**Background**

We build coating machines to order, for finishing shops that paint small parts such as caps, housings and trim. Most of them spray by hand, turning one rack at a time, and the painter waits while it is reloaded. They need a four-axis spray painting robot with a two-position indexing table and four work spindles. Two guns paint one pair of loads while an operator changes the other pair.

**Goals**

- Each spindle carries 5 kg, up to 500 mm across and 500 mm high, and turns at 180 rpm or more.
- The table changes sides within 5 s.
- The arm carries a 5 kg payload at the guns, sweeps them sideways at 700 mm/s or more, and returns to a point within ±1 mm.
- Paint reaches the guns at 2 bar, metered in steps of 1 cm³, with at least 35 cm³ between refills. Colours change by flushing with thinner.

**Constraints**

- Volume is 20 machines a year.
- The booth is a zone 1 area, gas group IIB (IEC 60079). Overspray settles on everything.
- Supply is three-phase 200 V, 2.5 kVA, with air at 0.5 MPa. The control cabinet stands outside the booth, and all its lines must unplug at the machine.
- The table must turn with full-size loads inside a 2.5 m circle, and the robot may take no floor outside it.
- The machine goes in whole, through a doorway 1.4 m wide and 2.2 m high, on a fork truck with tines of 120 x 45 mm set at 900 mm centres. Its mass is at most 700 kg.
- Works cost is at most 45,000 dollars without the cabinet.
- We have our own machining, fabrication, painting and assembly. Local suppliers cast, forge, mould, print, cut gears, bend tube, make springs, heat-treat and plate.

## Design

## Fitting two loads and a robot into 2.5 m

Two 500 mm loads side by side set the pitch. At 750 mm they keep 250 mm between them. The spindles stand 800 mm ahead of the table's axis, so a load's edge sweeps √(800² + 375²) + 250 = 1,134 mm, a circle of 2,267 mm. About 430 mm is left between the load and the column's hose box for the gun bar and its stand-off.

The cross on each spindle stands at 805 mm. With the guns level and 130 mm from a full-width load, their highest point is 1,314 mm, so they reach the top of a 500 mm load, which ends at 1,305 mm. On a cross at 965 mm it would end 151 mm too high. With the guns at the load's foot, the elbow comes down to 1,380 mm. Below the load's top the forearm then reaches 546 mm ahead of the table's axis and 195 mm to each side, which leaves √(254² + 180²) - 250 = 61 mm to the load.

| Choice | Taken | Set aside, and why |
|---|---|---|
| Robot's place | fixed column through the table's centre | beside the table: 2.27 m plus a 0.35 m column is 2.6 m |
| Table's leads | table swings to and fro, leads in a coiled carrier | endless turning needs a slip ring, a sparking contact in zone 1 |
| Spindle drive | one motor a pair, with belts | one a spindle doubles the motors and the leads through the table |
| Gun bar | ball screw spline, with two rotary nuts | carriage on rails: a tilt motor that rides along, with its lead |
| Shoulder gear | cycloidal, 277 N m | 60-frame planetary: 44 N m |
| Motors | frameless kits in our own flameproof cases | complete flameproof servos: eight a machine weigh on the cost aim |

## What each axis needs and gets

All motors are of 200 W or 600 W at 3,000 rpm.

| Axis | Drive | Needs | Rated / peak |
|---|---|---|---|
| Shoulder, ±45° | 600 W, 164:1 | 264 N m, estimate | 265 / 612 N m |
| Elbow, ±60° | 600 W, 164:1 | 99 N m, estimate | 245 / 612 N m |
| Bar tilt, ±90° | 200 W, 32:1 and belt 1.5:1 | 11.5 N m, estimate | 27 / 60 N m |
| Bar slide, ±364 mm | 200 W, belt 1.5:1, 25 mm lead | acceleration only | 205 / 610 N |
| Table | 200 W, 32:1 and gears 18:192 | 83 N m | 195 / 470 N m |
| Spin, each pair | 200 W, 15:1 | 8.5 N m for 0.8 s | 8.5 / 26 N m |

- **Table:** at 52°/s a half turn takes 3.5 s, plus 0.5 s of ramp. I put the loaded inertia at 46 kg m², so the ramp takes 46 x 1.8 rad/s² = 83 N m.
- **Spin:** two solid 5 kg loads have 2 x ½ x 5 x 0.25² = 0.31 kg m². They reach 200 rpm in 0.31 x 20.9 / 8.5 = 0.8 s.
- **Slide:** 3,000 / 1.5 x 25 mm gives 833 mm/s; I limit it to 800.
- **Shoulder brake:** 2.4 N m x 164 = 394 N m, 1.5 times the load.

Shoulder and elbow share one arrangement. The reducer alone locates the joint. A thin bearing on a hollow journal steadies the other side and lets the leads through.

## Turning the table and stopping it

A crossed roller ring on an iron pedestal carries the table. Its fixed inner ring also carries the post and column. The 192-tooth gear has a pitch radius of 288 mm, so the peak torque loads a tooth with 470 / 0.288 = 1.6 kN; the gearhead's shaft is rated for 3.2 kN.

A dog meets a urethane buffer 3° past each station. At full speed the table holds ½ x 46 x 0.91² = 19 J. Two sensors read holes in the gear and tell the safety controller which pair faces the loader.

Before the table turns, the arm lifts 35° with the elbow out 35°. That puts the wrist at 1,704 mm, and the guns pass more than 250 mm above a load that ends at 1,305 mm.

## Paint, from pot to needle

A 30 mm plunger has 707 mm² of area, so 1 cm³ is 1.41 mm of travel and the 60 mm stroke holds 42 cm³. With 2 bar at the guns and 1 bar to open the outlet valve, it needs 212 N of its drive's 850 N, before friction. A wash chamber of thinner between two seals keeps paint off the plunger's guide.

A drilled block shares paint and three airs between the guns, with a dump valve for flushing. In each gun, 0.5 MPa on a 20 mm piston, less its 4 mm needle, gives 151 N against 93 N of spring at full lift and 16 N of seal drag.

## Keeping sparks in and overspray out

Each motor case has a flame path 12.6 mm long round its shaft and a potted lead. The table sensors are intrinsically safe. Leads climb the hollow post and column and pass through the joints, so no electric cable hangs outside. Only the guns' eight hoses do: they arch over the arm and slide through guides at the elbow.

A plain wiper can't clear the gun shaft's tracks, so each collar holds a profiled scraper with felt behind it.

## Making twenty a year

At this volume no die pays back. Patterns, cut plate and bar stock serve the cost aim, as do having only two motor sizes and twin shoulder and elbow drives. The mass limit and the shoulder's torque put aluminium into the castings of the table, the column and the arm.

| Pieces | Material | Process | What it asks of the shape |
|---|---|---|---|
| Runners, deck, drum | mild steel S235 | sawn tube, laser-cut plate, rolled wall, welding | flat blanks, tapped afterwards |
| Pedestal, post | cast iron | sand casting, turning | round, faced at both ends |
| Table gear, pinion | C45, 42CrMo4 | hobbing | clear run for the hob |
| Hub, wings, column, head, arms | aluminium A356 | sand casting, cored except for the wings, milling | 1° draft, tooling holes |
| Table lids, motor plates, hose box, valve block | aluminium 6061-T6 | milling | pockets with cutter radii |
| Column hatches, shoulder caps | PA12 | powder printing | follow the column's curves without a tool |
| Forearm covers | aluminium 5052 | laser cutting, bending | one sheet thickness |
| Spindles, studs | stainless steel | turning | stepped bar |
| Motor cases, shields, collars, gun caps | aluminium 6061-T6 | turning | one axis, few cross holes |
| Journals | aluminium 7075-T6 | turning | thin sleeve with a flange |
| Gun rail, its end bends | aluminium 6061-T6 | tube, bending | straight ends for spigots |

Bearings, reducers, gearheads, the spline unit, belts, frameless motor kits, brakes, valves and connectors are bought.

## Skid, doorway and plugs

Three 200 x 100 mm tubes make the skid. The outer two, 900 mm apart, are the fork pockets: 182 mm wide inside, with 72 mm clear over the levelling nuts. Motor leads, earth and sensors have sockets in the drum's side, and the tubes share one coupling.

## Assembly and service

1. Weld the skid, then fit the drum, pedestal, bearing with gear, and post.
2. Close the base with the index drive on its top plate. Its oversize holes set the gear's backlash.
3. Fit the hub, the lead carrier and the wings, which are built on the bench.
4. Join pump, column and head on the bench, and screw them to the post through the hub's hatches.
5. Hang the arm and forearm, tension the wrist belts, and run the gun shaft through.
6. Draw the leads through the shoulder and screw its journal on last. It comes off again to change a lead.
7. Fit covers, gun bar and hoses, and set the axes' zeros.

## Check against the brief

| Target | Verdict |
|---|---|
| 5 kg a spindle, 500 mm across | met by calculation, with 250 mm between loads; 5 kg on the tips of the cross's upper 4 mm rod makes 24.5 N x 115 mm / 6.28 mm³ = 449 MPa, about half the yield of hard 301 spring steel |
| 500 mm high | met, a load on the spindle's cross ends at 1,305 mm and the guns reach 1,314 mm |
| 180 rpm | met, 200 |
| Sides changed in 5 s | met by calculation, 4.0 s for the table, plus 0.6 s and ramps for the arm's lift from level; from the load's foot it takes 1.1 s, which misses, so painting must end high |
| 5 kg at the guns | to be tested: the shoulder holds 264 of 265 N m |
| 700 mm/s sweep | met, 800 |
| ±1 mm | to be tested; one arc minute of play at 1.1 m is 0.32 mm, to which the elbow's, the belts' and the arm's give must be added |
| 2 bar, 1 cm³ steps, 35 cm³ | volume and steps met by calculation, 42 cm³ and 1.41 mm a step; for 2 bar the lines' loss has to be worked out, and the pump's 6 bar limit leaves it 3 |
| Zone 1, IIB | to be tested; our motor cases need approval, and the column's PA12 hatches and shoulder caps, each over the 10,000 mm² allowed for chargeable plastic, must be made conductive and earthed |
| 2.5 kVA | to be tested; all motors at rated power make 2.4 kW before losses, and resting the table saves only 0.2, so the cycle's peak kVA must be worked out and the drives capped to suit |
| Air at 0.5 MPa | met, 151 N against 109 N |
| 2.5 m circle | met for the table, 2,267 mm; with the arm at full reach and the bar at the end of its slide, the bar's tip would stand about 1.4 m from the axis, so the controller must limit the slide there and keep both the bar and the guns within 1,250 mm, which isn't in the model yet |
| Doorway | met, 1,165 mm wide with the bar centred, under 2 m over the hoses |
| Fork tines | met, with the levelling screws backed out; the wings overhang the skid by 370 mm, so the tines must be long |
| Lines unplug at the machine | met, by sockets and one tube coupling in the drum's side |
| Flushing with thinner | to be tested |
| 700 kg | met, 620 kg |
| 45,000 dollars | not costed, so open until quotes are in; castings without dies, shared drives and our own motor cases serve it |

Weak spots, which stay open:

- **Shoulder:** it has no margin in continuous holding, so long pauses belong in a folded pose. The arm must be weighed, then lightened or given a larger motor and reducer.
- **Wing joint:** each wing has two round dowels 96 mm apart, and some pairs will need fitting by hand until a diamond pin replaces one.
- **Gun shaft:** it has no bellows, so scraper and felt are wearing parts, whose life in overspray has to be tested.

design.py (build123d, millimetres) builds the pieces and their assembly, and ends with product, the parts list, where each made piece names the folder of its shop programs. Its other words: bodies: what moves as one, the first standing still; joins: how the copies of a body hold; joints: a tree, each at 0 in the pose drawn; stops: copies that meet at the end of a range; couples: gears, screws, belts and cables; springs: their two ends; cables: drawn only; order: each copy with the way it comes from, and how far; show: about six seconds of the product at work; carries: the load of its use; yearly: how many are made in a year; spec: the ratings, loads, sizes and flows of such a product; drives: what moves each axis; tools: tool points with their payload. Part 1 of 6:

FILE: design.py
"""Four-axis spray painting robot with a two-position indexing table and four work spindles."""

import math
from bisect import bisect
from collections import defaultdict
from functools import cache
from itertools import accumulate
from typing import NamedTuple

from build123d import *


# ---------------------------------------------------------------- sizes

DRAFT = 1.0  # of sand castings, degrees
EDGE = 0.5  # lead-in on bores and turned pieces
TIGHT, PRESS, SLIP = 0.01, 0.02, 0.02  # a shaft under a bearing (k5); a seat round a pressed ring, a keyway (P9); a seat round a ring that slides (H7)

# Skid
RUNNER_L, RUNNER_W, RUNNER_H, RUNNER_WALL, RUNNER_R, RUNNER_PITCH = 1000, 200, 100, 9, 14, 450
RUNNER_TOE, RUNNER_SLANT, ANCHOR_X = 18, 33, 475
DECK_L, DECK_W, DECK_T, DECK_CORNER = 800, 1060, 20, 8
DECK_TOP = RUNNER_H + DECK_T

# Base drum and index motor box
BASE_R, BASE_BACK, BASE_FLAT, BASE_TOP, BASE_WALL = 320, -400, 120, 295, 8
FLANGE_T, FLANGE_OUT, FLANGE_IN = 6, 26, 54
PLATE_T, RIM_T, RIM_IN = 15, 10, 28
PLATE_Z = BASE_TOP - PLATE_T
SOCKET_Z, SOCKET_ALONG, SOCKET_PITCH, SENSOR_SOCKET = 186, 68, 36, (238, 150)  # nine sockets, and the sensors' own well away from them, in the drum's far side
COUPLING_D, COUPLING_ALONG, COUPLING_IN, COUPLING_OUT = 60, 175, 28, 28  # for the tubes, between them
SOCKET_THREAD, SMALL_THREAD, SOCKET_TAIL, SOCKET_NOSE, PLUG_TOP = 20, 16, 22, 20, 62  # M23 hybrid connectors, and M12 ones for earth and sensors
SOCKET_PLATE_T, SOCKET_PILLAR_L = 6, 42
BOX_L, BOX_W, BOX_H, BOX_R, BOX_WALL, BOX_LID_T, PILLAR_Y = 120, 165, 178, 20, 2, 3, 62

# Table bearing, gears and centre post
PEDESTAL_H, PEDESTAL_D, PEDESTAL_LEDGE, PEDESTAL_FOOT_D, PEDESTAL_FOOT_T, PEDESTAL_PCD = 88, 214, 54, 288, 20, 255
TUNNEL_W, TUNNEL_H = 64, 44
RING_BORE, RING_RACE, RING_D, RING_T, RING_INNER_PCD, RING_OUTER_PCD = 160, 228, 295, 35, 184, 270  # RU228G
RING_HOLES, RING_SINK_D, RING_SINK = 12, 17.5, 10.8
RING_Z = DECK_TOP + PEDESTAL_H
PILOT = 4
MODULE, GEAR_TEETH, PINION_TEETH, GEAR_T, PINION_T, BACKLASH, GEAR_BORE = 3, 192, 18, 25, 28, 0.15, 232
GEAR_Z, GEAR_SEAT_D = RING_Z + RING_T - PILOT, RING_D + 0.2
INDEX_X = -MODULE * (GEAR_TEETH + PINION_TEETH) / 2
VANE_R, VANE_D, SENSOR_ANGLES = 262, 25, {0: 230, 180: 210}  # each station's sensor
DOG_R, DOG_ANGLE, STOP_PAST = 235, -30, 13
STOP_SCREW, STOP_BORE, STOP_D, STOP_L = 12, 17, 63, 14  # each stop is a urethane ring on a screw's head, which reaches into the dog's way
POST_D, POST_BORE, POST_FLANGE_T, POST_FLANGE_D, POST_PILOT_D, POST_PCD, FOOT_PCD = 146, 104, 18, 208, 130, 125, 184
POST_Z, FOOT_Z, POST_PORT_Z, POST_PORT_D, POST_COLLAR_D = DECK_TOP + PEDESTAL_LEDGE + 1, 598, 345, 30, 150
POST_H = FOOT_Z - POST_Z

# Table
TABLE_TOP, LID_T, LID_R, TRAY_Z, TRAY_WALL, TRAY_FLOOR, TRAY_R, LID_SCREW_IN = 590, 8, 5, 515, 14, 8, 10, 10
TRAY_TOP = TABLE_TOP - LID_T
HUB_R, HUB_Z, HUB_FLAT, HUB_FLAT_TOP, HUB_FLOOR, NECK_R, NECK_FLOOR, NECK_BORE = 247, 324, 189, 445, 10, 165, 16, 216
NECK_Z = GEAR_Z + GEAR_T
COIL_TRAY_R, COIL_TRAY_T, COIL_RISE, COIL_T, COIL_H = 148, 3, 12, 9, 24  # the table's leads wind and unwind in a carrier, on a tray in the neck
COIL_RADII, COIL_START, COIL_END = (POST_D / 2 + COIL_T / 2, 118, 123, 128, 133, 142), 250, 102  # at each half turn; the bearings of its two ends
COIL_TRAY_Z = NECK_Z + NECK_FLOOR + COIL_RISE
COIL_Z, HUB_FLOOR_Z = COIL_TRAY_Z + COIL_TRAY_T, HUB_Z + HUB_FLOOR
HUB_HATCH_W, HUB_HATCH_H, HUB_HATCH_T, HUB_HATCH_Z = 180, 96, 3, 384
BEAM_ROOT, BEAM_TIP, JOINT_X, JOINT_WALL, BELT_GATE, BELT_GATE_Z = 116, 73, 596, 22, 68, 534
SPINDLE_X, SPINDLE_Y, WING_END_R, WING_INNER, WING_OUTER, WING_SEAM_Y = 800, 375, 70, 600, 785, 73
SPIN_X, COUNTER_X, BRACKET_Z, COUNTER_Z = 165, 660, 525, 533
SPINDLE_D, SEAT_Z, BOSS_TOP, BOSS_D, RETAINER_T, RETAINER_PCD = 20, 528, 552, 70, 2, 54
SEAT_D, NUT_ROOM_D, NUT_ROOM_Z, COUNTER_SINK_D, COUNTER_SINK_Z = 42, 37, 520.5, 24, 524
MAIN_BELT_Z, BELT_W, SPINDLE_BELT_Z, SPINDLE_BELT_W = 541, 15, {1: 558.5, -1: 569.5}, 9
IDLER_R, IDLER_DENT, IDLER_OFFSET, IDLER_FOOT = 30, 30, 3, 4.5
CAP_D, CAP_Z, ROD_Z, ROD_SEAM_Z, ROD_TOP, SPIGOT_D, SPIGOT_L, CAP_LIP = 56, 591.5, 606, 700, 817, 16, 40, 3
CROSS_D, CROSS_L, CROSS_Z, CROSS_TURN = 4, 250, (797, 803), 45  # a 500 mm load on it ends under the guns' highest point

# Column and head. Each side is a flat band, which runs from the foot up into the cheek; back and front are arches from one band's edge to the other's
FOOT_HALF, WAIST_HALF, HEAD_HALF = 115, 64, 135
COLUMN_WIDTH = [(FOOT_HALF, 652, 10), (WAIST_HALF, 724, 30), (WAIST_HALF, 835, 500), (118, 1120, 1200), (HEAD_HALF, 1280, 700)]  # corners from the front: half width, height, radius
BAND_BACK = [(-79, 560), (-79, 650), (-78, 740), (-76, 820), (-74, 900), (-69, 1000), (-57, 1100), (-42, 1200), (-28, 1318)]  # x and z, up to the seam
BAND_FRONT = [(8, 1318), (-6, 1210), (-15, 1100), (-18, 1000), (-13, 900), (-2, 815), (13, 758), (38, 715), (80, 683), (135, 665), (200, 659)]  # from the seam to the instep
BAND_R, BAND_ANGLES, BAND_TOE, BAND_TOE_R = 65, (160, -50), 274, 16  # its round end about the shoulder, and its end at the toe
BAND_PROUD, BAND_BEVEL = 2, 2.5
COLUMN_ROWS = [  # the outline from the heel over the head to the toe: x, z, and the arch's fullness across and along
    (-118, 580, 0.8, 0.6), (-127, 640, 0.8, 0.6), (-136, 690, 0.72, 0.6), (-144, 745, 0.66, 0.6), (-151, 800, 0.66, 0.6), (-160, 900, 0.68, 0.6),
    (-164, 1000, 0.68, 0.6), (-162, 1100, 0.68, 0.6), (-154, 1200, 0.66, 0.6), (-140, 1300, 0.64, 0.58), (-129, 1355, 0.62, 0.56), (-106, 1440, 0.62, 0.55),
    (-87, 1490, 0.62, 0.55), (-60, 1545, 0.62, 0.52), (-28, 1600, 0.62, 0.5), (-7, 1635, 0.64, 0.5), (23, 1678, 0.68, 0.5), (57, 1703, 0.72, 0.5),
    (95, 1713, 0.74, 0.52), (146, 1690, 0.78, 0.58), (178, 1648, 0.8, 0.64), (188, 1600, 0.8, 0.66), (173, 1545, 0.8, 0.66), (146, 1490, 0.78, 0.64),
    (120, 1440, 0.74, 0.62), (85, 1355, 0.7, 0.6), (68, 1300, 0.7, 0.6), (40, 1200, 0.74, 0.6), (22, 1100, 0.8, 0.62), (15, 1000, 0.82, 0.62),
    (16, 900, 0.82, 0.62), (25, 815, 0.82, 0.62), (38, 762, 0.82, 0.62), (59, 726, 0.82, 0.62), (94, 700, 0.82, 0.62), (142, 681, 0.82, 0.62),
    (200, 673, 0.82, 0.62), (260, 672, 0.82, 0.62), (283, 668, 0.84, 0.62), (299, 652, 0.86, 0.62), (304, 630, 0.88, 0.62), (304, 580, 0.88, 0.62),
]
HEEL_X, TOE_X, SOLE_Z = -78, 284, 611  # heel and toe are stepped back underneath
COLUMN_WALL, FOOT_FLOOR, FOOT_BOSS, FOOT_BORE, SEAM_Z, SEAM_FLANGE = 9, 12, 22, 110, 1318, 18
SEAM_SCREWS = [(x, side * y) for x, y in ((-86, 43), (-8, 45)) for side in (1, -1)]  # a long key reaches them straight through the foot
SEAM_DOWELS = [(-25, 106), (-25, -106)]  # a round dowel, and a diamond pin that bears only across the line between them
DIAMOND_D, DIAMOND_LAND, DIAMOND_FLANK = 7.96, 2, 30  # its head
DIAMOND_COLLAR_D, DIAMOND_COLLAR_T, DIAMOND_SINK_D, DIAMOND_SINK = 11, 2, 12, 2.3  # its collar is shut in under the seam
PUMP_X, RISER_X, RISER_L, RISER_W = -45, 28, 34, 76
HATCHES = {  # seat x and z, lean, width, height
    "upper": (-131, 1215, 5.5, 140, 150),
    "lower": (-117, 726, -8.5, 92, 156),
    "head": (93, 1410, 202, 130, 116),  # under the arm, to the pump's motor and the cables
}
COLUMN_HATCHES = ("upper", "lower")
HATCH_LEDGE, HATCH_SEAT, HATCH_GAP = 13, 10, 0.8
HOSE_BOX_AT, HOSE_BOX_LEAN, HOSE_BOX_W, HOSE_BOX_H, HOSE_BOX_D, HOSE_BOX_WALL, HOSE_BOX_SINK = (41, 0, 1180), 10, 110, 130, 70, 8, 10
SHOULDER = Vector(95, 0, 1600)
FORK_R, FORK_LIP = 100, 15
CHEEK_GAP, CHEEK_WALL, CHEEK_WINDOW_D, CHEEK_RING_D, CHEEK_RING_Y = 2, 16, 135, 168, 108
CHEEK_CAP_T, CHEEK_CAP_RIM, CHEEK_CAP_GAP, DIMPLE_D, DIMPLE_DEPTH = 8, 3.5, 0.5, 22, 6  # above the seam, each band is a cap over the shoulder's drive
CHEEK_CAP_Y = HEAD_HALF - CHEEK_CAP_T
CAP_PEG, CAP_PEG_D, CAP_GROMMET_D, CAP_LOCK_ANGLES, CAP_LOCK_LEAN, CAP_LOCK_R, CAP_LOCK_Y = (-7, 1350), 6, 10, (25, -40), 20, 62, 114

# Upper arm and forearm
ARM_L, ARM_BOSS_R, BARREL_R, ARM_BACK_R, ARM_ARCH_R, ARM_WALL, ARM_EDGE_R = 450, 96, 89, 540, 148, 5, 6
ARM_HALF, BARREL_HALF, FLARE_FROM, FLARE_TO = 60, 120, 125, 378
DRIVE_WALL, MOTOR_SEAT_D = 20, 86
MASTER_D, MASTER_R, MASTER_ANGLE = 6, 75, 225  # at its zero, a pin goes through each joint's near cheek into the upper arm
ELBOW = SHOULDER + (ARM_L, 0, 0)
FOREARM_L, FOREARM_TOP_R, WRIST_R, FOREARM_TAPER, WAIST_R, FOREARM_EDGE_R, FOREARM_WALL, LEDGE_T = 450, 88, 66, 5, 250, 16, 5, 7
FORK_HALF, WRIST_HALF, KNEE_Z, KNEE_R, KNEE_ANGLE, COVER_T, FORK_FLOOR, FORK_HEEL = 195, 107, -35, 200, 21, 5, 100, 150
WRIST = ELBOW - (0, 0, FOREARM_L)
BULKHEAD_Y, BULKHEAD_T, TILT_Z, SLIDE_Z = 62, 9, -165, -263
SIDE_HATCH_W, SIDE_HATCH_H, SIDE_HATCH_Z, FOREARM_SEAM_Z = 64, 78, -297, -202
BEZEL_D, BEZEL_T, CONE_D, CONE_L, STALK_D, STALK_L = 98, 2, 64, 50, 10, 78
GUIDE_Y, GUIDE_LEAN, GUIDE_REACH, GUIDE_L, GUIDE_W = 294, 22, 30, 48, 54
COLLAR_D, COLLAR_L, COLLAR_PCD = 72, 61, 54

# Gun bar and guns
QUILL_D, QUILL_HALF, QUILL_LEAD, RAIL_D, RAIL_WALL, RAIL_DROP, BEND_LEG, PLUG_L = 28, 495, 25, 25, 2, 100, 25, 22
PLUG_BORE = 21.5  # the tubes' ends are reamed
PLUG_D = PLUG_BORE - 0.03
BUMPER_BORE, BUMPER_D, BUMPER_T = 29, 38, 6  # sunk in each collar's mouth, where the U-bend's curve ends the slide
SLIDE_TRAVEL = round(QUILL_HALF + BEND_LEG + math.sqrt((RAIL_DROP - RAIL_D) ** 2 - (RAIL_DROP - BUMPER_BORE) ** 2) / 2 - WRIST_HALF - COLLAR_L)
GUN_BACK, GUN_DROP, GUN_DIP, GUN_W, GUN_NOSE, GUN_TAIL, CLAMP_T = 13, 87, 30, 34, 30, -39, 12
HOSE_D, HOSE_LEAN, BAR_PIN_D, BAR_PIN_L = 8, 25, 6, 26
NEEDLE_D, NEEDLE_LIFT, PISTON_D, PISTON_Z, PISTON_T, SEAT_TIP = 4, 3, 20, -22, 6, 32

# Flameproof servo motors, on the 60 frame: pilot 50, shaft 14, key 5
STACK = {200: 30, 600: 75}
MOTOR_D, MOTOR_SQUARE, MOTOR_FLANGE_D, MOTOR_FLANGE_T, MOTOR_PCD, MOTOR_PILOT = 66, 70, 88, 8, 77, 50
SHAFT_D, SHAFT_L, KEY_W, KEY_L, KEY_Z = 14, 30, 5, 18, 19
STATOR_D, STATOR_Z, SHIELD_D, SHIELD_T, CAP_THREAD, MOTOR_CAP_L, GLAND_Z = 54, -41, 57, 12, 60, 32, -28.5
FRONT_BEARING_Z, FLAME_BORE, CAP_SEAT, CAP_FLATS, CAP_FLATS_L = (-22, -13), 15.3, 14, 60, 10
GLAND_FACE, GLAND_SEAT_D, GLAND_L, CHAMBER_D, CHAMBER_Z = 32, 16, 10, 42, -36.5
LEAD_GROOVE_W, LEAD_GROOVE_R, RUN_OUT_D, RUN_OUT_L, RIBBON_T = 8, 28.9, 58.6, 3, 1.2
BRAKE_D, BRAKE_T, SPACER_L, ENCODER_D, ENCODER_PCD, BOARD_T, WAVE_ROOM = 48, 18, 6, 48, 40, 1.6, 2
MAGNET_D, MAGNET_T, HOLDER_L, HOLDER_SPIGOT = 6, 3, 6, 5

# Gearing
GEARHEAD_L, GEARHEAD_PILOT, GEARHEAD_PCD, GEARHEAD_SHAFT, INDEX_SHAFT_D = 65, 40, 52, 35, 16
MOUNT_T, MOUNT_W, MOUNT_L, MOUNT_SLOTS, INDEX_SLOTS = 8, 72, 104, (45, 22), (45, 27)  # the wrist's screws stand between the belt's strands
ECCENTRIC_D, ECCENTRIC_THROW = 14, 1.5
REDUCER_D, REDUCER_PILOT, REDUCER_PCD, REDUCER_FLANGE_T, CARRIER_D, CARRIER_L, CARRIER_PCD, CARRIER_SINK = 133, 113, 123, 18, 94, 55, 72, 2
JOURNAL_D, JOURNAL_BORE, JOURNAL_FLANGE_T, STEADY_D, STEADY_T = 100, 92, 8, 125, 13
NUT_D, NUT_RING_D, NUT_FLANGE_D, NUT_PCD, NUT_PULLEY_PCD = 50, 66, 86, 76, 39
BELT_PITCH, BELT_T, PULLEY_T, PULLEY_RISE, SMALL_TEETH, NUT_TEETH = 5, 1.7, 19, 14, 32, 48
ARM_RATIO, INDEX_RATIO, SPIN_RATIO = 164, 32, 15

# Syringe pump: 42 cc a stroke, 1 cc in 1.41 mm
PLUNGER_D, PLUNGER_L, PLUNGER_Z, PUMP_STROKE, PUMP_LEAD, GUIDE_PIN_Z = 30, 155, -54, 60, 4, -40
PUMP_D, PUMP_L, PUMP_FLANGE_D, PUMP_FLANGE_T, PUMP_PCD, THRUST_Z = 56, 146, 92, 14, 82, -12
BARREL_D, BARREL_BORE, BARREL_Z, BARREL_END, BARREL_FLATS, BARREL_FLATS_L = 50, 31, -134, -265, 46, 35
PUMP_SEAL_D, PUMP_SEAL_T, WASH_L, WASH_Z = 37, 5, 20, -153

PITCH = {3: 0.5, 4: 0.7, 5: 0.8, 6: 1.0, 8: 1.25, 10: 1.5, 12: 1.75}
CLEARANCE = {3: 3.4, 4: 4.5, 5: 5.5, 6: 6.6, 8: 9, 10: 11, 12: 13.5}
UP, DOWN, AHEAD, BACK, FAR, NEAR = (Vector(v) for v in ((0, 0, 1), (0, 0, -1), (1, 0, 0), (-1, 0, 0), (0, 1, 0), (0, -1, 0)))
SIDES = (1, -1)


# ---------------------------------------------------------------- features that many pieces share

def sin(degrees):
    return math.sin(math.radians(degrees))


def cos(degrees):
    return math.cos(math.radians(degrees))


def tan(degrees):
    return math.tan(math.radians(degrees))


def bolt_circle(pcd, count, first=0):
    return [(pcd / 2 * cos(first + 360 * k / count), pcd / 2 * sin(first + 360 * k / count)) for k in range(count)]


def corners(x, y):
    return [(x, y), (-x, y), (-x, -y), (x, -y)]


def rod(d, start, end):
    start, end = Vector(start), Vector(end)
    return Solid.make_cylinder(d / 2, (end - start).length, Plane(start, z_dir=end - start))


def lead_bore(d, mouth, end):
    """A bore with a lead-in at its mouth."""
    mouth, end = Vector(mouth), Vector(end)
    points = [(0, -0.2), (d / 2 + EDGE + 0.2, -0.2), (d / 2, EDGE), (d / 2, (end - mouth).length), (0, (end - mouth).length)]
    return Solid.revolve(outline([(r, 0, z) for r, z in points]), 360, Axis.Z).moved(Plane(mouth, z_dir=end - mouth).location)


def boss(d, at, z0, z1, draft=2 * DRAFT):
    """A round boss, d across at its top z1."""
    return Solid.make_cone(d / 2 + (z1 - z0) * tan(draft), d / 2, z1 - z0, Plane((*at, z0)))


def block(x0, x1, y0, y1, z0, z1):
    return Solid.make_box(x1 - x0, y1 - y0, z1 - z0, Plane((x0, y0, z0)))


def outline(points, radius=0):
    face = Face(Wire.make_polygon(points))
    return face.fillet_2d(radius, face.vertices()) if radius else face


def oblong(length, width, radius, at=(0, 0)):
    return outline([(at[0] + x, at[1] + y) for x, y in corners(length / 2, width / 2)], radius)


def prism(face, z0, z1, plane=Plane.XY):
    return Solid.extrude(face.moved(plane.offset(z0).location), plane.z_dir * (z1 - z0))


def across(face, y0, y1):
    """A face drawn in x and z, drawn out along y."""
    return prism(face, -y1, -y0, Plane.XZ)


def arc(centre, start, end, turn=1):
    """The arc about centre, counter-clockwise or (turn = -1) clockwise."""
    a, b = (math.degrees(math.atan2(p.Y - centre.Y, p.X - centre.X)) for p in (start, end))
    middle = a + turn * (turn * (b - a) % 360) / 2
    return Edge.make_three_point_arc(start, centre + Vector(cos(middle), sin(middle)) * (start - centre).length, end)


def toward(start, end, distance):
    return start + (end - start).normalized() * distance


def flipped(point):
    return Vector(point.X, -point.Y)


class Drilling(NamedTuple):
    at: Vector
    way: Vector
    d: float
    depth: float  # to the drill's point
    thread: float = 0
    pitch: float = 0
    tapped: float = 0
    sink: float = 0
    reamed: bool = False


class Thread(NamedTuple):
    """On a piece's z axis, from its mouth or tip."""
    d: float
    pitch: float
    start: float
    end: float
    male: bool = False

    @property
    def relief(self):
        return self.d - 1.4 * self.pitch if self.male else self.d + 0.4


def drilled(at, way, d, depth, reamed=False):
    """depth: of the full diameter."""
    return Drilling(Vector(at), Vector(way).normalized(), d, depth + 0.3 * d + 1, reamed=reamed)


def clear(at, way, size, depth, sunk=False):
    return drilled(at, way, CLEARANCE[size], depth)._replace(sink=2.24 * size * sunk)


def tapped(at, way, size, length, pitch=0):
    """length: what the screw needs, or the wall's thickness; the tap goes two pitches further."""
    pitch = pitch or PITCH[size]
    d = round(size - pitch + 0.001, 1)
    return Drilling(Vector(at), Vector(way).normalized(), d, length + 4 * pitch + 0.3 * d, size, pitch, length + 2 * pitch)


def drill(holes):
    cutters = []
    for hole in holes:
        r, mouth = hole.d / 2, max(hole.thread, hole.sink, hole.d) / 2
        points = [(0, -2), (mouth, -2)]
        if hole.sink:
            points += [(mouth, 0), (r, mouth - r)]
        if hole.thread:
            points += [(mouth, hole.tapped), (r, hole.tapped)]
        points += [(r, hole.depth - 0.6 * r), (0, hole.depth)]
        cutter = Solid.revolve(outline([(x, 0, z) for x, z in points]), 360, Axis.Z)
        cutters.append(cutter.moved(Plane(hole.at, z_dir=hole.way).location))
    add(cutters, mode=Mode.SUBTRACT)


def steps(start, *rest):
    """(diameter, z) points of a stepped shaft or bore: its first z, then each diameter with the z at which it ends."""
    points = []
    for d, end in rest:
        points += [(d, start), (d, end)]
        start = end
    return points


def half_section(outer, inner=None, edge=EDGE):
    """(radius, z) corners of a turned piece, counter-clockwise, with a lead-in on each outside corner."""
    inner = inner or [(0, outer[0][1]), (0, outer[-1][1])]
    ring = [Vector(d / 2, z) for d, z in [*outer, *inner[::-1]]]
    points = []
    for before, corner, after in zip(ring[-1:] + ring, ring, ring[1:] + ring[:1]):
        come, go = corner - before, after - corner
        size = min(edge, come.length / 2.5, go.length / 2.5)
        if corner.X > 0 and come.normalized().cross(go.normalized()).Z > 0.999 and size >= 0.2:
            points += [toward(corner, before, size), toward(corner, after, size)]
        else:
            points.append(corner)
    return [(round(p.X, 3), round(p.Y, 3)) for p in points]


def turned(outer, inner=None, edge=EDGE):
    with BuildSketch(Plane.XZ) as section:
        Polygon(*half_section(outer, inner, edge), align=None)
    return section.sketch


def key_slot(d, width, length, z, tight=0):
    """A key (DIN 6885) on the +x side of a shaft, or its keyway."""
    with BuildSketch(Plane.YZ.offset(d / 2 - 0.6 * width)) as slot:
        with Locations((0, z)):
            SlotOverall(length, width - tight, rotation=90)
    return slot.sketch


def keyed_bore(d, width, z0, z1):
    return rod(d, (0, 0, z0), (0, 0, z1)).fuse(block(0, d / 2 + 0.46 * width, -width / 2, width / 2, z0, z1))


def spur_outline(teeth):
    """Involute teeth, 20 degrees, the first on +x."""
    pitch_r = MODULE * teeth / 2
    base_r, tip_r, root_r = pitch_r * cos(20), pitch_r + MODULE, pitch_r - 1.25 * MODULE

    def roll(r):
        angle = math.acos(min(base_r / r, 1))
        return math.degrees(math.tan(angle) - angle)

    def flank(r, tooth, side):
        half = math.degrees((math.pi * MODULE / 2 - BACKLASH) / 2 / pitch_r) + roll(pitch_r) - roll(r)
        return Vector(r, 0).rotate(Axis.Z, 360 * tooth / teeth + side * half)

    low = max(base_r, root_r)
    radii = [low + (tip_r - low) * k / 4 for k in range(5)]
    edges = []
    for tooth in range(teeth):
        for side in SIDES:
            edges.append(Edge.make_spline([flank(r, tooth, side) for r in radii]))
            if low > root_r:
                edges.append(Edge.make_line(flank(low, tooth, side), flank(root_r, tooth, side)))
        edges.append(arc(Vector(), flank(tip_r, tooth, -1), flank(tip_r, tooth, 1)))
        edges.append(arc(Vector(), flank(root_r, tooth, 1), flank(root_r, tooth + 1, -1)))
    return Face(Wire(edges))


# ---------------------------------------------------------------- skid and base

DRAINS = corners(ANCHOR_X - 10, 60)
RUNNER_HOLES = [
    *(drilled((side * ANCHOR_X, 0, 0), UP, 14, RUNNER_WALL) for side in SIDES),
    *(clear((*p, 0), UP, 6, RUNNER_WALL) for p in DRAINS),
]


def make_runner():
    toe, back = RUNNER_L / 2, RUNNER_L / 2 - (RUNNER_H - RUNNER_TOE) * tan(RUNNER_SLANT)
    with BuildPart() as runner:
        with BuildSketch(Plane.YZ), Locations((0, RUNNER_H / 2)):
            RectangleRounded(RUNNER_W, RUNNER_H, RUNNER_R)
            RectangleRounded(RUNNER_W - 2 * RUNNER_WALL, RUNNER_H - 2 * RUNNER_WALL, RUNNER_R - RUNNER_WALL, mode=Mode.SUBTRACT)
        extrude(amount=toe, both=True)
        with BuildSketch(Plane.XZ):
            Polygon((toe, RUNNER_TOE), (toe, RUNNER_H), (back, RUNNER_H), align=None)
            mirror(about=Plane.YZ)
        extrude(amount=RUNNER_W, both=True, mode=Mode.SUBTRACT)
        drill(RUNNER_HOLES)
    return runner.part


TANGENT = math.degrees(math.atan2(BASE_FLAT, BASE_BACK) - math.acos(BASE_R / math.hypot(BASE_FLAT, BASE_BACK)))


def drum_plan(inset, back=None):
    """The teardrop plan of the base drum."""
    r, back = BASE_R - inset, back or BASE_BACK + inset
    touch, corner = Vector(cos(TANGENT), sin(TANGENT)) * r, Vector(back, (r - back * cos(TANGENT)) / sin(TANGENT))
    return Face(Wire([arc(Vector(), flipped(touch), touch), *Wire.make_polygon([touch, corner, flipped(corner), flipped(touch)], close=False).edges()]))


def drum_screws(inset):
    r, back = BASE_R - inset, BASE_BACK + inset
    rear = [(back, side * ((r - back * cos(TANGENT)) / sin(TANGENT) - 6)) for side in SIDES]
    return [(r * cos(a), r * sin(a)) for a in (-125, -75, -25, 25, 75, 125)] + rear


FLANGE_SCREWS, RIM_SCREWS = drum_screws(FLANGE_IN - 14), drum_screws((BASE_WALL + RIM_IN) / 2)
PEDESTAL_SCREWS, PEDESTAL_DOWELS = bolt_circle(PEDESTAL_PCD, 8, 22.5), bolt_circle(PEDESTAL_PCD, 2, 90)
COUPLING_SCREWS, BATTERY_AT, BATTERY_SCREWS = corners(28, 28), (-310, -10), [(0, side * 35) for side in SIDES]
SENSOR_SCREWS, EARTH_STUD, BOND_STUDS = [(side * 12, 178) for side in SIDES], (-280, -75), [(-186, -48), (-202, -48)]
SENSOR_SEATS = [Plane.XY.offset(DECK_TOP).rotated((0, 0, angle - 90)) for angle in SENSOR_ANGLES.values()]
DECK_HOLES = [
    *(tapped((*p, DECK_T), DOWN, 12, DECK_T) for p in PEDESTAL_SCREWS),
    *(drilled((*p, DECK_T), DOWN, 8, DECK_T, reamed=True) for p in PEDESTAL_DOWELS),
    *(tapped((*p, DECK_T), DOWN, 8, DECK_T) for p in FLANGE_SCREWS),
    *(tapped((*p, DECK_T), DOWN, 4, 8) for p in BOND_STUDS),
    *(tapped(seat.from_local_coords(p) - (0, 0, RUNNER_H), DOWN, 5, 12) for seat in SENSOR_SEATS for p in SENSOR_SCREWS),
    *(tapped((BATTERY_AT[0] + x, BATTERY_AT[1] + y, DECK_T), DOWN, 4, 9) for x, y in BATTERY_SCREWS),
    tapped((*EARTH_STUD, DECK_T), DOWN, 6, 11),
]


def plate(blank, thickness, holes=()):
    with BuildPart() as piece:
        extrude(blank, thickness, dir=UP)
        if holes:
            drill(holes)
    return piece.part


def deck_blank():
    with BuildSketch() as blank:
        Rectangle(DECK_L, DECK_W)
        chamfer(blank.vertices(), DECK_CORNER)
    return blank.sketch


def make_deck():
    return plate(deck_blank(), DECK_T, DECK_HOLES)


def base_flange_blank():
    with BuildSketch() as blank:
        add(drum_plan(-FLANGE_OUT, back=BASE_BACK))
        add(drum_plan(FLANGE_IN), mode=Mode.SUBTRACT)
        with Locations(FLANGE_SCREWS):
            Circle(CLEARANCE[8] / 2, mode=Mode.SUBTRACT)
    return blank.sketch


def make_base_flange():
    return plate(base_flange_blank(), FLANGE_T)


WALL_H = BASE_TOP - DECK_TOP - FLANGE_T
WALL_INNER_R = BASE_R - BASE_WALL
WALL_STRAIGHT = math.sqrt(BASE_FLAT**2 + BASE_BACK**2 - BASE_R**2) - BASE_WALL / sin(TANGENT)
WALL_Z = DECK_TOP + FLANGE_T


def wall_seat(along, z=SOCKET_Z):
    """On the outside of the drum's far flat, that far from where it leaves the round."""
    return Plane((cos(TANGENT) * BASE_R - sin(TANGENT) * along, sin(TANGENT) * BASE_R + cos(TANGENT) * along, z), x_dir=(-sin(TANGENT), cos(TANGENT), 0),
                 z_dir=(cos(TANGENT), sin(TANGENT), 0))


# Each lead has a socket of its own: column and row among the nine
SOCKET_PLACES = {"loading wing spin": (-1, -1), "spray wing spin": (-1, 0), "slide": (-1, 1), "shoulder": (0, -1), "elbow": (0, 0), "tilt": (0, 1),
                 "pump": (1, -1), "earth": (1, 0), "index": (1, 1)}
WALL_SOCKETS = {**{name: (SOCKET_ALONG + i * SOCKET_PITCH, SOCKET_Z + k * SOCKET_PITCH) for name, (i, k) in SOCKET_PLACES.items()}, "sensors": SENSOR_SOCKET}
SMALL_SOCKETS = {"earth": "Earth socket", "sensors": "Sensor socket"}
COUPLING_SEAT = wall_seat(COUPLING_ALONG, SOCKET_Z - WALL_Z)
WALL_HOLES = [
    *(tapped(COUPLING_SEAT.from_local_coords(p), -COUPLING_SEAT.z_dir, 5, BASE_WALL) for p in COUPLING_SCREWS),
    *(tapped(wall_seat(along, z - WALL_Z).origin, -COUPLING_SEAT.z_dir, SMALL_THREAD if name in SMALL_SOCKETS else SOCKET_THREAD, BASE_WALL, 1.5)
      for name, (along, z) in WALL_SOCKETS.items()),
]


def make_base_wall():
    normal, along = Vector(cos(TANGENT), sin(TANGENT)), Vector(-sin(TANGENT), cos(TANGENT)) * WALL_STRAIGHT
    inner, outer = normal * WALL_INNER_R, normal * BASE_R
    leg = [outer, outer + along, inner + along, inner]
    legs = [edge for points in (leg, [flipped(p) for p in leg]) for edge in Wire.make_polygon(points, close=False).edges()]
    with BuildPart() as wall:
        extrude(Face(Wire([arc(Vector(), flipped(outer), outer), arc(Vector(), flipped(inner), inner), *legs])), WALL_H, dir=UP)
        add(rod(COUPLING_D + 1, COUPLING_SEAT.origin, COUPLING_SEAT.offset(-BASE_WALL).origin), mode=Mode.SUBTRACT)
        drill(WALL_HOLES)
    return wall.part


# The drum's flat face is a cover, over a window to the leads, the battery, the earth studs, the sensors and the gears
BASE_FRONT = Plane((BASE_BACK, 0, BASE_TOP - WALL_H / 2), x_dir=FAR, z_dir=BACK)
BASE_COVER_T, BASE_BACK_W, BASE_COVER_SCREWS = 3, 2 * math.ceil(BASE_FLAT - BASE_WALL / tan(TANGENT)), corners(107, 50)
BASE_BACK_HOLES = [tapped((*p, 0), UP, 4, BASE_WALL - BASE_COVER_T) for p in BASE_COVER_SCREWS]
BASE_COVER_HOLES = [clear((*p, BASE_COVER_T), DOWN, 4, BASE_COVER_T, sunk=True) for p in BASE_COVER_SCREWS]


def base_back_blank():
    with BuildSketch() as blank:
        Rectangle(BASE_BACK_W, WALL_H)
        RectangleRounded(190, 110, 12, mode=Mode.SUBTRACT)
    return blank.sketch


def make_base_back():
    return plate(base_back_blank(), BASE_WALL - BASE_COVER_T, BASE_BACK_HOLES)


def base_cover_blank():
    return oblong(BASE_BACK_W - 2, WALL_H - 2, 1)


def make_base_cover():
    return plate(base_cover_blank(), BASE_COVER_T, BASE_COVER_HOLES)


RIM_HOLES = [tapped((*p, RIM_T), DOWN, 6, RIM_T) for p in RIM_SCREWS]


def base_rim_blank():
    with BuildSketch() as blank:
        add(drum_plan(BASE_WALL + 0.1))
        add(drum_plan(RIM_IN), mode=Mode.SUBTRACT)
    return blank.sketch


def make_base_rim():
    return plate(base_rim_blank(), RIM_T, RIM_HOLES)


MOUNT_SCREWS, INDEX_SCREWS = corners(*MOUNT_SLOTS), corners(*INDEX_SLOTS)
PILLARS = [(side * 40, side * PILLAR_Y) for side in SIDES]
TABLE_STOPS = [(DOG_R * cos(a), DOG_R * sin(a)) for a in (DOG_ANGLE - STOP_PAST, DOG_ANGLE + 180 + STOP_PAST)]  # 3 degrees past each station
BASE_TOP_HOLES = [
    *(tapped((*p, 0), UP, STOP_SCREW, PLATE_T) for p in TABLE_STOPS),
    *(clear((*p, PLATE_T), DOWN, 6, PLATE_T, sunk=True) for p in RIM_SCREWS),
    *(drilled((INDEX_X + x, y, PLATE_T), DOWN, 9, PLATE_T) for x, y in INDEX_SCREWS),  # oversize, to set the gears' backlash
    *(tapped((INDEX_X + x, y, PLATE_T), DOWN, 5, PLATE_T) for x, y in PILLARS),
]


def motor_window():
    """Lets a motor's square flange and its bushing through."""
    with BuildSketch() as window:
        RectangleRounded(MOTOR_SQUARE + 4, MOTOR_SQUARE + 4, 12)
        with Locations((MOTOR_SQUARE / 2, 0)):
            RectangleRounded(40, 32, 5)
    return window.sketch.face()


def base_top_blank():
    with BuildSketch() as blank:
        add(drum_plan(BASE_WALL + 1))
        Circle(NECK_R + 3, mode=Mode.SUBTRACT)
        with Locations((INDEX_X, 0)):
            add(motor_window(), rotation=90, mode=Mode.SUBTRACT)
    return blank.sketch


def make_base_top():
    return plate(base_top_blank(), PLATE_T, BASE_TOP_HOLES)


def make_motor_box():
    with BuildPart() as box:
        with BuildSketch():
            RectangleRounded(BOX_L, BOX_W, BOX_R)
            RectangleRounded(BOX_L - 2 * BOX_WALL, BOX_W - 2 * BOX_WALL, BOX_R - BOX_WALL, mode=Mode.SUBTRACT)
        extrude(amount=BOX_H - BOX_LID_T)
    return box.part


BOX_LID_HOLES = [clear((*p, BOX_LID_T), DOWN, 3, BOX_LID_T, sunk=True) for p in PILLARS]


def box_lid_blank():
    return oblong(BOX_L, BOX_W, BOX_R)


def make_box_lid():
    return plate(box_lid_blank(), BOX_LID_T, BOX_LID_HOLES)


# Two sensors look up at the table gear. At each station one sees a hole and the other steel; two holes at once are a fault
SENSOR_T, SENSOR_W, SENSOR_H, SENSOR_BEND_R, SENSOR_FOOT, SENSOR_WEB, SENSOR_TIP, SENSOR_HOLE_D = 3, 44, 90, 3, 165, 215, VANE_R + 16, 12.5
SENSOR_L, SENSOR_GAP = 50, 1  # each sensor is set by its nuts to half of its range under the gear
SENSOR_Z = GEAR_Z - SENSOR_GAP - SENSOR_L


def make_sensor_bracket():
    web = SENSOR_WEB + SENSOR_T
    with BuildPart() as bracket:
        with BuildSketch(Plane.YZ) as section:
            Polygon((SENSOR_FOOT, 0), (web, 0), (web, SENSOR_H - SENSOR_T), (SENSOR_TIP, SENSOR_H - SENSOR_T), (SENSOR_TIP, SENSOR_H),
                    (SENSOR_WEB, SENSOR_H), (SENSOR_WEB, SENSOR_T), (SENSOR_FOOT, SENSOR_T), align=None)
            for radius, bends in ((SENSOR_BEND_R + SENSOR_T, [(web, 0), (SENSOR_WEB, SENSOR_H)]), (SENSOR_BEND_R, [(SENSOR_WEB, SENSOR_T), (web, SENSOR_H - SENSOR_T)])):
                fillet([v for v in section.vertices() if (round(v.X), round(v.Y)) in bends], radius)
        extrude(amount=SENSOR_W / 2, both=True)
        drill([*(clear((*p, SENSOR_T), DOWN, 5, SENSOR_T) for p in SENSOR_SCREWS), drilled((0, VANE_R, SENSOR_H), DOWN, SENSOR_HOLE_D, SENSOR_T)])
    return bracket.part


# ---------------------------------------------------------------- table bearing, gears and post

RING_INNER_SCREWS, RING_OUTER_SCREWS = bolt_circle(RING_INNER_PCD, RING_HOLES), bolt_circle(RING_OUTER_PCD, RING_HOLES)
HUB_SCREWS, POST_DOWEL = bolt_circle(RING_OUTER_PCD, 6, 15), bolt_circle(POST_PCD, 1, 22.5)[0]
POST_SCREWS, RING_ONLY_SCREWS = RING_INNER_SCREWS[::2], RING_INNER_SCREWS[1::2]
PEDESTAL = (steps(0, (PEDESTAL_FOOT_D, PEDESTAL_FOOT_T), (PEDESTAL_D, PEDESTAL_H), (RING_BORE - 0.03, PEDESTAL_H + PILOT)),
            steps(0, (POST_BORE, PEDESTAL_LEDGE), (POST_D, PEDESTAL_H + PILOT)))
PEDESTAL_HOLES = [
    *(clear((*p, PEDESTAL_FOOT_T), DOWN, 12, PEDESTAL_FOOT_T) for p in PEDESTAL_SCREWS),
    *(drilled((*p, PEDESTAL_FOOT_T), DOWN, 8, PEDESTAL_FOOT_T, reamed=True) for p in PEDESTAL_DOWELS),
    *(tapped((*p, PEDESTAL_H), DOWN, 10, 17) for p in RING_INNER_SCREWS),
    drilled((*POST_DOWEL, PEDESTAL_LEDGE), DOWN, 8, 13, reamed=True),
]


def cable_tunnel(below=0):
    """Cast into the pedestal's underside."""
    top, foot = TUNNEL_W / 2 - TUNNEL_H * tan(3), TUNNEL_W / 2 + (below + 5) * tan(3)
    return prism(outline([(foot, -below - 5), (top, TUNNEL_H), (-top, TUNNEL_H), (-foot, -below - 5)], 4), -PEDESTAL_FOOT_D, 0, Plane.YZ)


def make_pedestal():
    with BuildPart() as pedestal:
        revolve(turned(*PEDESTAL), Axis.Z)
        add(cable_tunnel(), mode=Mode.SUBTRACT)
        drill(PEDESTAL_HOLES)
    return pedestal.part


FOOT_SCREWS, FOOT_DOWEL = bolt_circle(FOOT_PCD, 8), bolt_circle(FOOT_PCD, 1, 22.5)[0]
# Its lower flange stands on the slewing ring's inner ring and is screwed down from above; the spigot below centres it, clear of the pedestal's ledge
POST_SOLE = RING_Z + RING_T - POST_Z
POST_WAIST = (POST_SOLE + POST_FLANGE_T, POST_H - POST_FLANGE_T)  # left as cast, but for a turned collar at each flange
POST_COLLAR_L, POST_CONE_L = 8, 4
POST = ([*steps(0, (POST_D - 0.05, POST_SOLE), (POST_FLANGE_D, POST_WAIST[0]), (POST_COLLAR_D, POST_WAIST[0] + POST_COLLAR_L)),
         (POST_D, POST_WAIST[0] + POST_COLLAR_L + POST_CONE_L), (POST_D, POST_WAIST[1] - POST_COLLAR_L - POST_CONE_L),
         *steps(POST_WAIST[1] - POST_COLLAR_L, (POST_COLLAR_D, POST_WAIST[1]), (POST_FLANGE_D, POST_H), (POST_PILOT_D - 0.1, POST_H + PILOT))],
        steps(0, (POST_BORE, POST_H + PILOT)))
POST_CLAMP_SEAT, POST_CLAMP_SCREWS = Plane.XY.rotated((0, 0, COIL_START + 10)), [(side * 7, 358) for side in SIDES]  # across, and height
POST_HOLES = [
    *(clear((*p, POST_SOLE), UP, 10, POST_FLANGE_T) for p in POST_SCREWS),
    drilled((*POST_DOWEL, 0), UP, 8, 13, reamed=True),
    *(clear((*p, POST_H), DOWN, 10, POST_FLANGE_T) for p in FOOT_SCREWS),
    *(clear((*p, POST_H), DOWN, 10, POST_FLANGE_T) for p in POST_SCREWS if abs(p[1]) > 1),  # for a long key; the other two share the foot's holes
    drilled((*FOOT_DOWEL, POST_H), DOWN, 8, POST_FLANGE_T, reamed=True),
    *(tapped(POST_CLAMP_SEAT.from_local_coords((POST_D / 2, y, z - POST_Z)), -POST_CLAMP_SEAT.x_dir, 4, 9) for y, z in POST_CLAMP_SCREWS),
]
POST_PORT = Plane((0, POST_D / 2, POST_PORT_Z - POST_Z), x_dir=UP, z_dir=FAR)


def make_post():
    with BuildPart() as post:
        revolve(turned(*POST), Axis.Z)
        add(rod(POST_PORT_D, POST_PORT.origin, POST_PORT.origin + NEAR * POST_D / 2), mode=Mode.SUBTRACT)
        drill(POST_HOLES)
    return post.part


GEAR_WINDOW_PCD = 416
GEAR_CLAMPS = bolt_circle(GEAR_WINDOW_PCD, 6, 30)  # for lifting eyes and the machine's clamps
DOG = (DOG_R * cos(DOG_ANGLE), DOG_R * sin(DOG_ANGLE))  # a screw's head, which meets the table's stops
GEAR_HOLES = [
    *(tapped((*p, GEAR_T), DOWN, 10, GEAR_T) for p in RING_OUTER_SCREWS + HUB_SCREWS),
    *(clear((*p, GEAR_T), DOWN, 6, GEAR_T) for p in GEAR_CLAMPS),
    tapped((*DOG, GEAR_T), DOWN, 12, GEAR_T),
]


def gear_windows():
    with BuildSketch() as windows:
        with PolarLocations(GEAR_WINDOW_PCD / 2, 6):
            Circle(32)
        for station, angle in SENSOR_ANGLES.items():
            with PolarLocations(VANE_R, 1, angle - station):
                Circle(VANE_D / 2)
    return windows.sketch


def make_table_gear():
    with BuildPart() as gear:
        extrude(spur_outline(GEAR_TEETH), GEAR_T, dir=UP)
        extrude(gear_windows(), GEAR_T, mode=Mode.SUBTRACT)
        add([lead_bore(GEAR_BORE, (0, 0, GEAR_T), (0, 0, 0)), lead_bore(GEAR_SEAT_D, (0, 0, 0), (0, 0, PILOT))], mode=Mode.SUBTRACT)
        drill(GEAR_HOLES)
    return gear.part


# A screw in the shaft's end draws the pinion's hub against the shaft's shoulder
PINION_HUB, PINION_SEAT, KEYWAY_TOP = 10, 20.3, INDEX_SHAFT_D / 2 + 2.3
PINION = (steps(-PINION_HUB, (30, 0), (MODULE * (PINION_TEETH + 2), PINION_T)), steps(-PINION_HUB, (INDEX_SHAFT_D + 0.02, PINION_SEAT), (22, PINION_T)))


def make_pinion():
    with BuildPart() as pinion:
        revolve(turned(*PINION), Axis.Z)
        add(prism(spur_outline(PINION_TEETH), -PINION_HUB, PINION_T + 1), mode=Mode.INTERSECT)
        add(block(0, KEYWAY_TOP, -KEY_W / 2, KEY_W / 2, -PINION_HUB, PINION_T), mode=Mode.SUBTRACT)
    return pinion.part


def mount_blank(slots, length, width=MOUNT_W, middle=0):
    """A plate for a motor or gearhead. Its slots set the belt's tension."""
    with BuildSketch() as blank:
        add(oblong(length, width, 8, (middle, 0)))
        with Locations(slots):
            SlotCenterToCenter(2 * ECCENTRIC_THROW, CLEARANCE[5], mode=Mode.SUBTRACT)
    return blank.sketch


def wrist_blank():
    """An eccentric in the cross slot draws the belt tight."""
    with BuildSketch() as blank:
        add(mount_blank(MOUNT_SCREWS, MOUNT_L + 6))
        with Locations((MOUNT_SLOTS[0], 0)):
            SlotCenterToCenter(2 * ECCENTRIC_THROW + 1, ECCENTRIC_D, rotation=90, mode=Mode.SUBTRACT)
    return blank.sketch


ECCENTRIC = (steps(0, (ECCENTRIC_D - 0.1, MOUNT_T + 0.5)),)

ECCENTRIC_HOLES = [clear((ECCENTRIC_THROW, 0, MOUNT_T + 0.5), DOWN, 4, MOUNT_T + 0.5), drilled((-4.2, 0, MOUNT_T + 0.5), DOWN, 3, 4)]  # its screw, and a pin to turn it


def make_eccentric():
    return lathe_piece(ECCENTRIC, ECCENTRIC_HOLES)


MOTOR_SCREWS, GEARHEAD_SCREWS = bolt_circle(MOTOR_PCD, 4, 45), bolt_circle(GEARHEAD_PCD, 4, 45)
GEARHEAD_HOLES = [clear((*p, 0), UP, 5, MOUNT_T) for p in GEARHEAD_SCREWS]
INDEX_PLATE_HOLES = [*GEARHEAD_HOLES, *(tapped((*p, 0), UP, 6, MOUNT_T) for p in INDEX_SCREWS)]
MOTOR_PLATE_HOLES = [tapped((*p, 0), UP, 5, MOUNT_T) for p in MOTOR_SCREWS]
BRACKET_SCREWS = [(x, side * 45) for x in (92, 132) for side in SIDES]
BRACKET_SIZE = (184, 112, 54)  # length, width, and its middle from the motor's axis


def mount(blank, pilot, holes):
    with BuildPart() as piece:
        extrude(blank, MOUNT_T, dir=UP)
        add(lead_bore(pilot, (0, 0, 0), (0, 0, MOUNT_T)), mode=Mode.SUBTRACT)
        drill(holes)
    return piece.part


def make_gearhead_plate():
    return mount(wrist_blank(), GEARHEAD_PILOT, GEARHEAD_HOLES)


def index_plate_blank():
    return oblong(MOUNT_L + 4, MOUNT_W, 8)


def make_index_plate():
    return mount(index_plate_blank(), GEARHEAD_PILOT, INDEX_PLATE_HOLES)


def make_motor_plate():
    return mount(wrist_blank(), MOTOR_PILOT, MOTOR_PLATE_HOLES)


def make_spin_bracket():
    return mount(mount_blank(BRACKET_SCREWS, *BRACKET_SIZE), GEARHEAD_PILOT, GEARHEAD_HOLES)


# ---------------------------------------------------------------- table

def beam_half(x):
    return BEAM_ROOT + (BEAM_TIP - BEAM_ROOT) * x / JOINT_X


def beam_plan(inset, end):
    tip = beam_half(end) - inset
    return outline([(end, tip), (0, BEAM_ROOT - inset), (-end, tip), (-end, -tip), (0, inset - BEAM_ROOT), (end, -tip)])


def hub_flat(side, inset=0):
    """The plane of the flat on that side of the hub, with its draft; the origin is the middle of the hatch."""
    return Plane((0, side * (HUB_FLAT - inset), HUB_HATCH_Z), x_dir=AHEAD * -side, z_dir=(0, side * cos(DRAFT), -sin(DRAFT)))


@cache
def hub_body(wall=0, floor=0, ends=0):
    """Drum, neck and beams, or with a wall the room inside them. ends: stock on the beams' ends."""
    top, slope = TRAY_TOP + 3 + bool(wall), tan(DRAFT * (1.5 if wall else 1))
    drum_z, beam_z, neck_z = HUB_Z + floor, TRAY_Z + TRAY_FLOOR * bool(wall), NECK_Z + NECK_FLOOR * bool(wall)
    end = JOINT_X + ends - JOINT_WALL * bool(wall)
    with BuildPart() as drum:
        add(Solid.make_cone(HUB_R - wall - (top - drum_z) * slope, HUB_R - wall, top - drum_z, Plane((0, 0, drum_z))))
        for side in SIDES:
            flat, rise = hub_flat(side, wall), HUB_FLAT_TOP - HUB_HATCH_Z + floor
            add(prism(oblong(300, 200, 8, (rise - 150, 100)), -HUB_R, HUB_R, Plane(flat.origin, x_dir=flat.y_dir, z_dir=flat.x_dir)), mode=Mode.SUBTRACT)
        fillet(drum.faces().sort_by(Axis.Z)[0].edges(), 6)
    with BuildPart() as beams:
        depth = top - beam_z
        add(Solid.make_loft([beam_plan(wall + depth * slope, end - depth * slope * bool(wall or ends)).outer_wire().moved(Pos(0, 0, beam_z)),
                             beam_plan(wall, end).outer_wire().moved(Pos(0, 0, top))], True))
        fillet([e for e in beams.faces().sort_by(Axis.Z)[0].edges() if e.length > 300], 5 if wall else TRAY_R)
    with BuildPart() as hub:
        add([drum.part, beams.part])
        if not wall:
            fillet([e for e in hub.edges() if abs(math.hypot(e.center().X,
                e.center().Y) - HUB_R) < 3 and beam_z - 1 < e.center().Z < top - 1 and 1 < abs(e.center().Y) + (e.center().Z < beam_z + 1) * 2 < BEAM_ROOT], 12)
        add(Solid.make_cone(NECK_R - wall - (drum_z + 1 - neck_z) * slope, NECK_R - wall, drum_z + 1 - neck_z, Plane((0, 0, neck_z))))
    return hub.part


BRACKET_PADS = [(side * (SPIN_X + 112), y) for side in SIDES for y in (45, -45)]
JOINT_SCREWS = [(side * 48, z) for side in SIDES for z in (535, 571)]
JOINT_DOWELS = [(side * 48, 553) for side in SIDES]
HUB_LID_SCREWS = [
    *(((HUB_R - LID_SCREW_IN) * cos(side * a), (HUB_R - LID_SCREW_IN) * sin(side * a)) for a in (42, 80) for side in SIDES),
    *((x, side * (beam_half(x) - LID_SCREW_IN)) for x in (340, 555) for side in SIDES),
]
HUB_HATCH_SCREWS = corners(HUB_HATCH_W / 2 - 8, HUB_HATCH_H / 2 - 8)
NECK_WALL_R = NECK_R - TRAY_WALL / 2  # blind holes in the hub's floor stand over the neck's wall
COIL_TRAY_SCREWS, HUB_BOND = bolt_circle(RING_OUTER_PCD, 6, -75), bolt_circle(2 * NECK_WALL_R, 1, 75)[0]
HUB_CLAMP_SEAT, HUB_CLAMP_SCREWS = Plane.XY.offset(HUB_FLOOR_Z).rotated((0, 0, COIL_END - 6)), [(NECK_WALL_R, side * 7) for side in SIDES]
HUB_PLATE_SEAT, HUB_PILLARS = Plane.XY.offset(HUB_FLOOR_Z).rotated((0, 0, 125)), [(153.5, side * 38) for side in SIDES]
HUB_SOCKETS = {"loading wing spin": (141, 17), "spray wing spin": (141, -17)}
HUB_TOP_HOLES = [
    *(tapped((*p, NECK_Z + NECK_FLOOR), DOWN, 4, 11) for p in COIL_TRAY_SCREWS),
    tapped((*HUB_BOND, HUB_FLOOR_Z), DOWN, 4, 8),
    *(tapped(HUB_CLAMP_SEAT.from_local_coords(p), DOWN, 4, 8) for p in HUB_CLAMP_SCREWS),
    *(tapped(HUB_PLATE_SEAT.from_local_coords(p), DOWN, 5, 10) for p in HUB_PILLARS),
    *(tapped((side * x, side * y, TRAY_TOP), DOWN, 4, 8) for side in SIDES for x, y in HUB_LID_SCREWS),
    *(tapped((side * (SPIN_X + x), y, BRACKET_Z), DOWN, 5, BRACKET_Z - TRAY_Z) for side in SIDES for x, y in BRACKET_SCREWS),
]
HUB_DRAINS = corners(165, 115)  # drains, by which it is also screwed down for machining
HUB_DRAIN_HOLES = [clear((*p, HUB_Z), UP, 6, HUB_FLOOR) for p in HUB_DRAINS]
HUB_NECK_HOLES = [clear((*p, NECK_Z), UP, 10, NECK_FLOOR) for p in HUB_SCREWS]
HUB_SIDE_HOLES = [
    *(clear((side * JOINT_X, y, z), BACK * side, 8, JOINT_WALL + 2) for side in SIDES for y, z in JOINT_SCREWS),
    *(drilled((side * JOINT_X, y, z), BACK * side, 6, 14, reamed=True) for side in SIDES for y, z in JOINT_DOWELS),
    *(tapped(hub_flat(side).from_local_coords((x, y, -HUB_HATCH_T)), -hub_flat(side).z_dir, 3, TRAY_WALL) for side in SIDES for x, y in HUB_HATCH_SCREWS),
]


def belt_gate(x0, x1):
    """The notch by which the belt passes from beam to wing."""
    low, high = BELT_GATE / 2, BELT_GATE / 2 + 2
    return prism(outline([(low, BELT_GATE_Z), (high, TABLE_TOP + 5), (-high, TABLE_TOP + 5), (-low, BELT_GATE_Z)], 4), x0, x1, Plane.YZ)


def hub_hatch_plan(grow=0):
    return oblong(HUB_HATCH_W + 2 * grow, HUB_HATCH_H + 2 * grow, 9 + max(grow, 0))


def hub_room(stock=0):
    with BuildPart() as room:
        add(hub_body(TRAY_WALL, HUB_FLOOR))
        for x, y in BRACKET_PADS:
            extrude(oblong(68, 28, 10, (x, y)).moved(Pos(0, 0, TRAY_Z + TRAY_FLOOR - 1)), BRACKET_Z + stock + 1 - TRAY_Z - TRAY_FLOOR, dir=UP, taper=5, mode=Mode.SUBTRACT)
        add([belt_gate(JOINT_X - 30, JOINT_X + 10), belt_gate(-JOINT_X - 10, 30 - JOINT_X)])
        for side in SIDES:
            add([prism(hub_hatch_plan(HATCH_GAP), -HUB_HATCH_T, 1, hub_flat(side)), prism(hub_hatch_plan(-15), -TRAY_WALL - 2, 0, hub_flat(side))])
    return room.part


JOINT_SEAT, JOINT_SEAT_Z = JOINT_X - JOINT_WALL + 1.5, 527


def joint_seats():
    """Milled flats inside the beams' ends, under the heads of the wings' screws."""
    return [oblong(16, 27, 6.5, (side * (JOINT_SEAT - 8), y)) for side in SIDES for y, _ in JOINT_DOWELS]


def make_hub():
    with BuildPart() as hub:
        add(hub_body())
        add(hub_room(), mode=Mode.SUBTRACT)
        split(bisect_by=Plane.XY.offset(TRAY_TOP), keep=Keep.BOTTOM)
        add(rod(GEAR_BORE - 0.15, (0, 0, NECK_Z - PILOT), (0, 0, NECK_Z + 1)))
        add(rod(NECK_BORE, (0, 0, NECK_Z - PILOT), (0, 0, HUB_Z)), mode=Mode.SUBTRACT)
        add([prism(seat, JOINT_SEAT_Z, TRAY_TOP) for seat in joint_seats()], mode=Mode.SUBTRACT)
        drill(HUB_DRAIN_HOLES + HUB_TOP_HOLES + HUB_NECK_HOLES + HUB_SIDE_HOLES)
    return hub.part


COIL_TRAY_HOLES = [clear((*p, COIL_TRAY_T), DOWN, 4, COIL_TRAY_T, sunk=True) for p in COIL_TRAY_SCREWS[:3]]


def coil_tray_blank():
    """One half, to go in under the post's upper flange. As the table turns, its hole lets a key reach each of the post's screws."""
    with BuildSketch() as blank:
        Circle(COIL_TRAY_R)
        Circle(POST_D / 2 + 2, mode=Mode.SUBTRACT)
        with PolarLocations(RING_INNER_PCD / 2, 1, 60):
            Circle(5, mode=Mode.SUBTRACT)
        split(bisect_by=Plane.YZ.offset(0.2))
    return blank.sketch


def make_coil_tray():
    return plate(coil_tray_blank(), COIL_TRAY_T, COIL_TRAY_HOLES)


# The carrier's two clamps are drawn about the table's axis, on +x. Each closes on it by COIL_SQUEEZE
COIL_SQUEEZE, COIL_CLAMP_W, POST_CLAMP_FACE, POST_CLAMP_TOP, HUB_CLAMP_T = 0.3, 24, POST_D / 2 + COIL_T + 8, 366, 6


POST_JAW_D, POST_JAW_Z = POST_D + 2 * (COIL_T - COIL_SQUEEZE), (COIL_Z + 1, COIL_Z + COIL_H + 0.5)
POST_CLAMP_HOLES = [clear((POST_CLAMP_FACE, y, z), BACK, 4, POST_CLAMP_FACE - POST_D / 2 + 1) for y, z in POST_CLAMP_SCREWS]


def post_clamp_plan():
    with BuildSketch() as plan:
        add(oblong(30, COIL_CLAMP_W, 2, (POST_CLAMP_FACE - 15, 0)))
        Circle(POST_D / 2, mode=Mode.SUBTRACT)
    return plan.sketch.face()


def make_post_clamp():
    with BuildPart() as clamp:
        add(prism(post_clamp_plan(), POST_JAW_Z[0], POST_CLAMP_TOP))
        add(rod(POST_JAW_D, (0, 0, COIL_Z), (0, 0, POST_JAW_Z[1])), mode=Mode.SUBTRACT)
        drill(POST_CLAMP_HOLES)
    return clamp.part
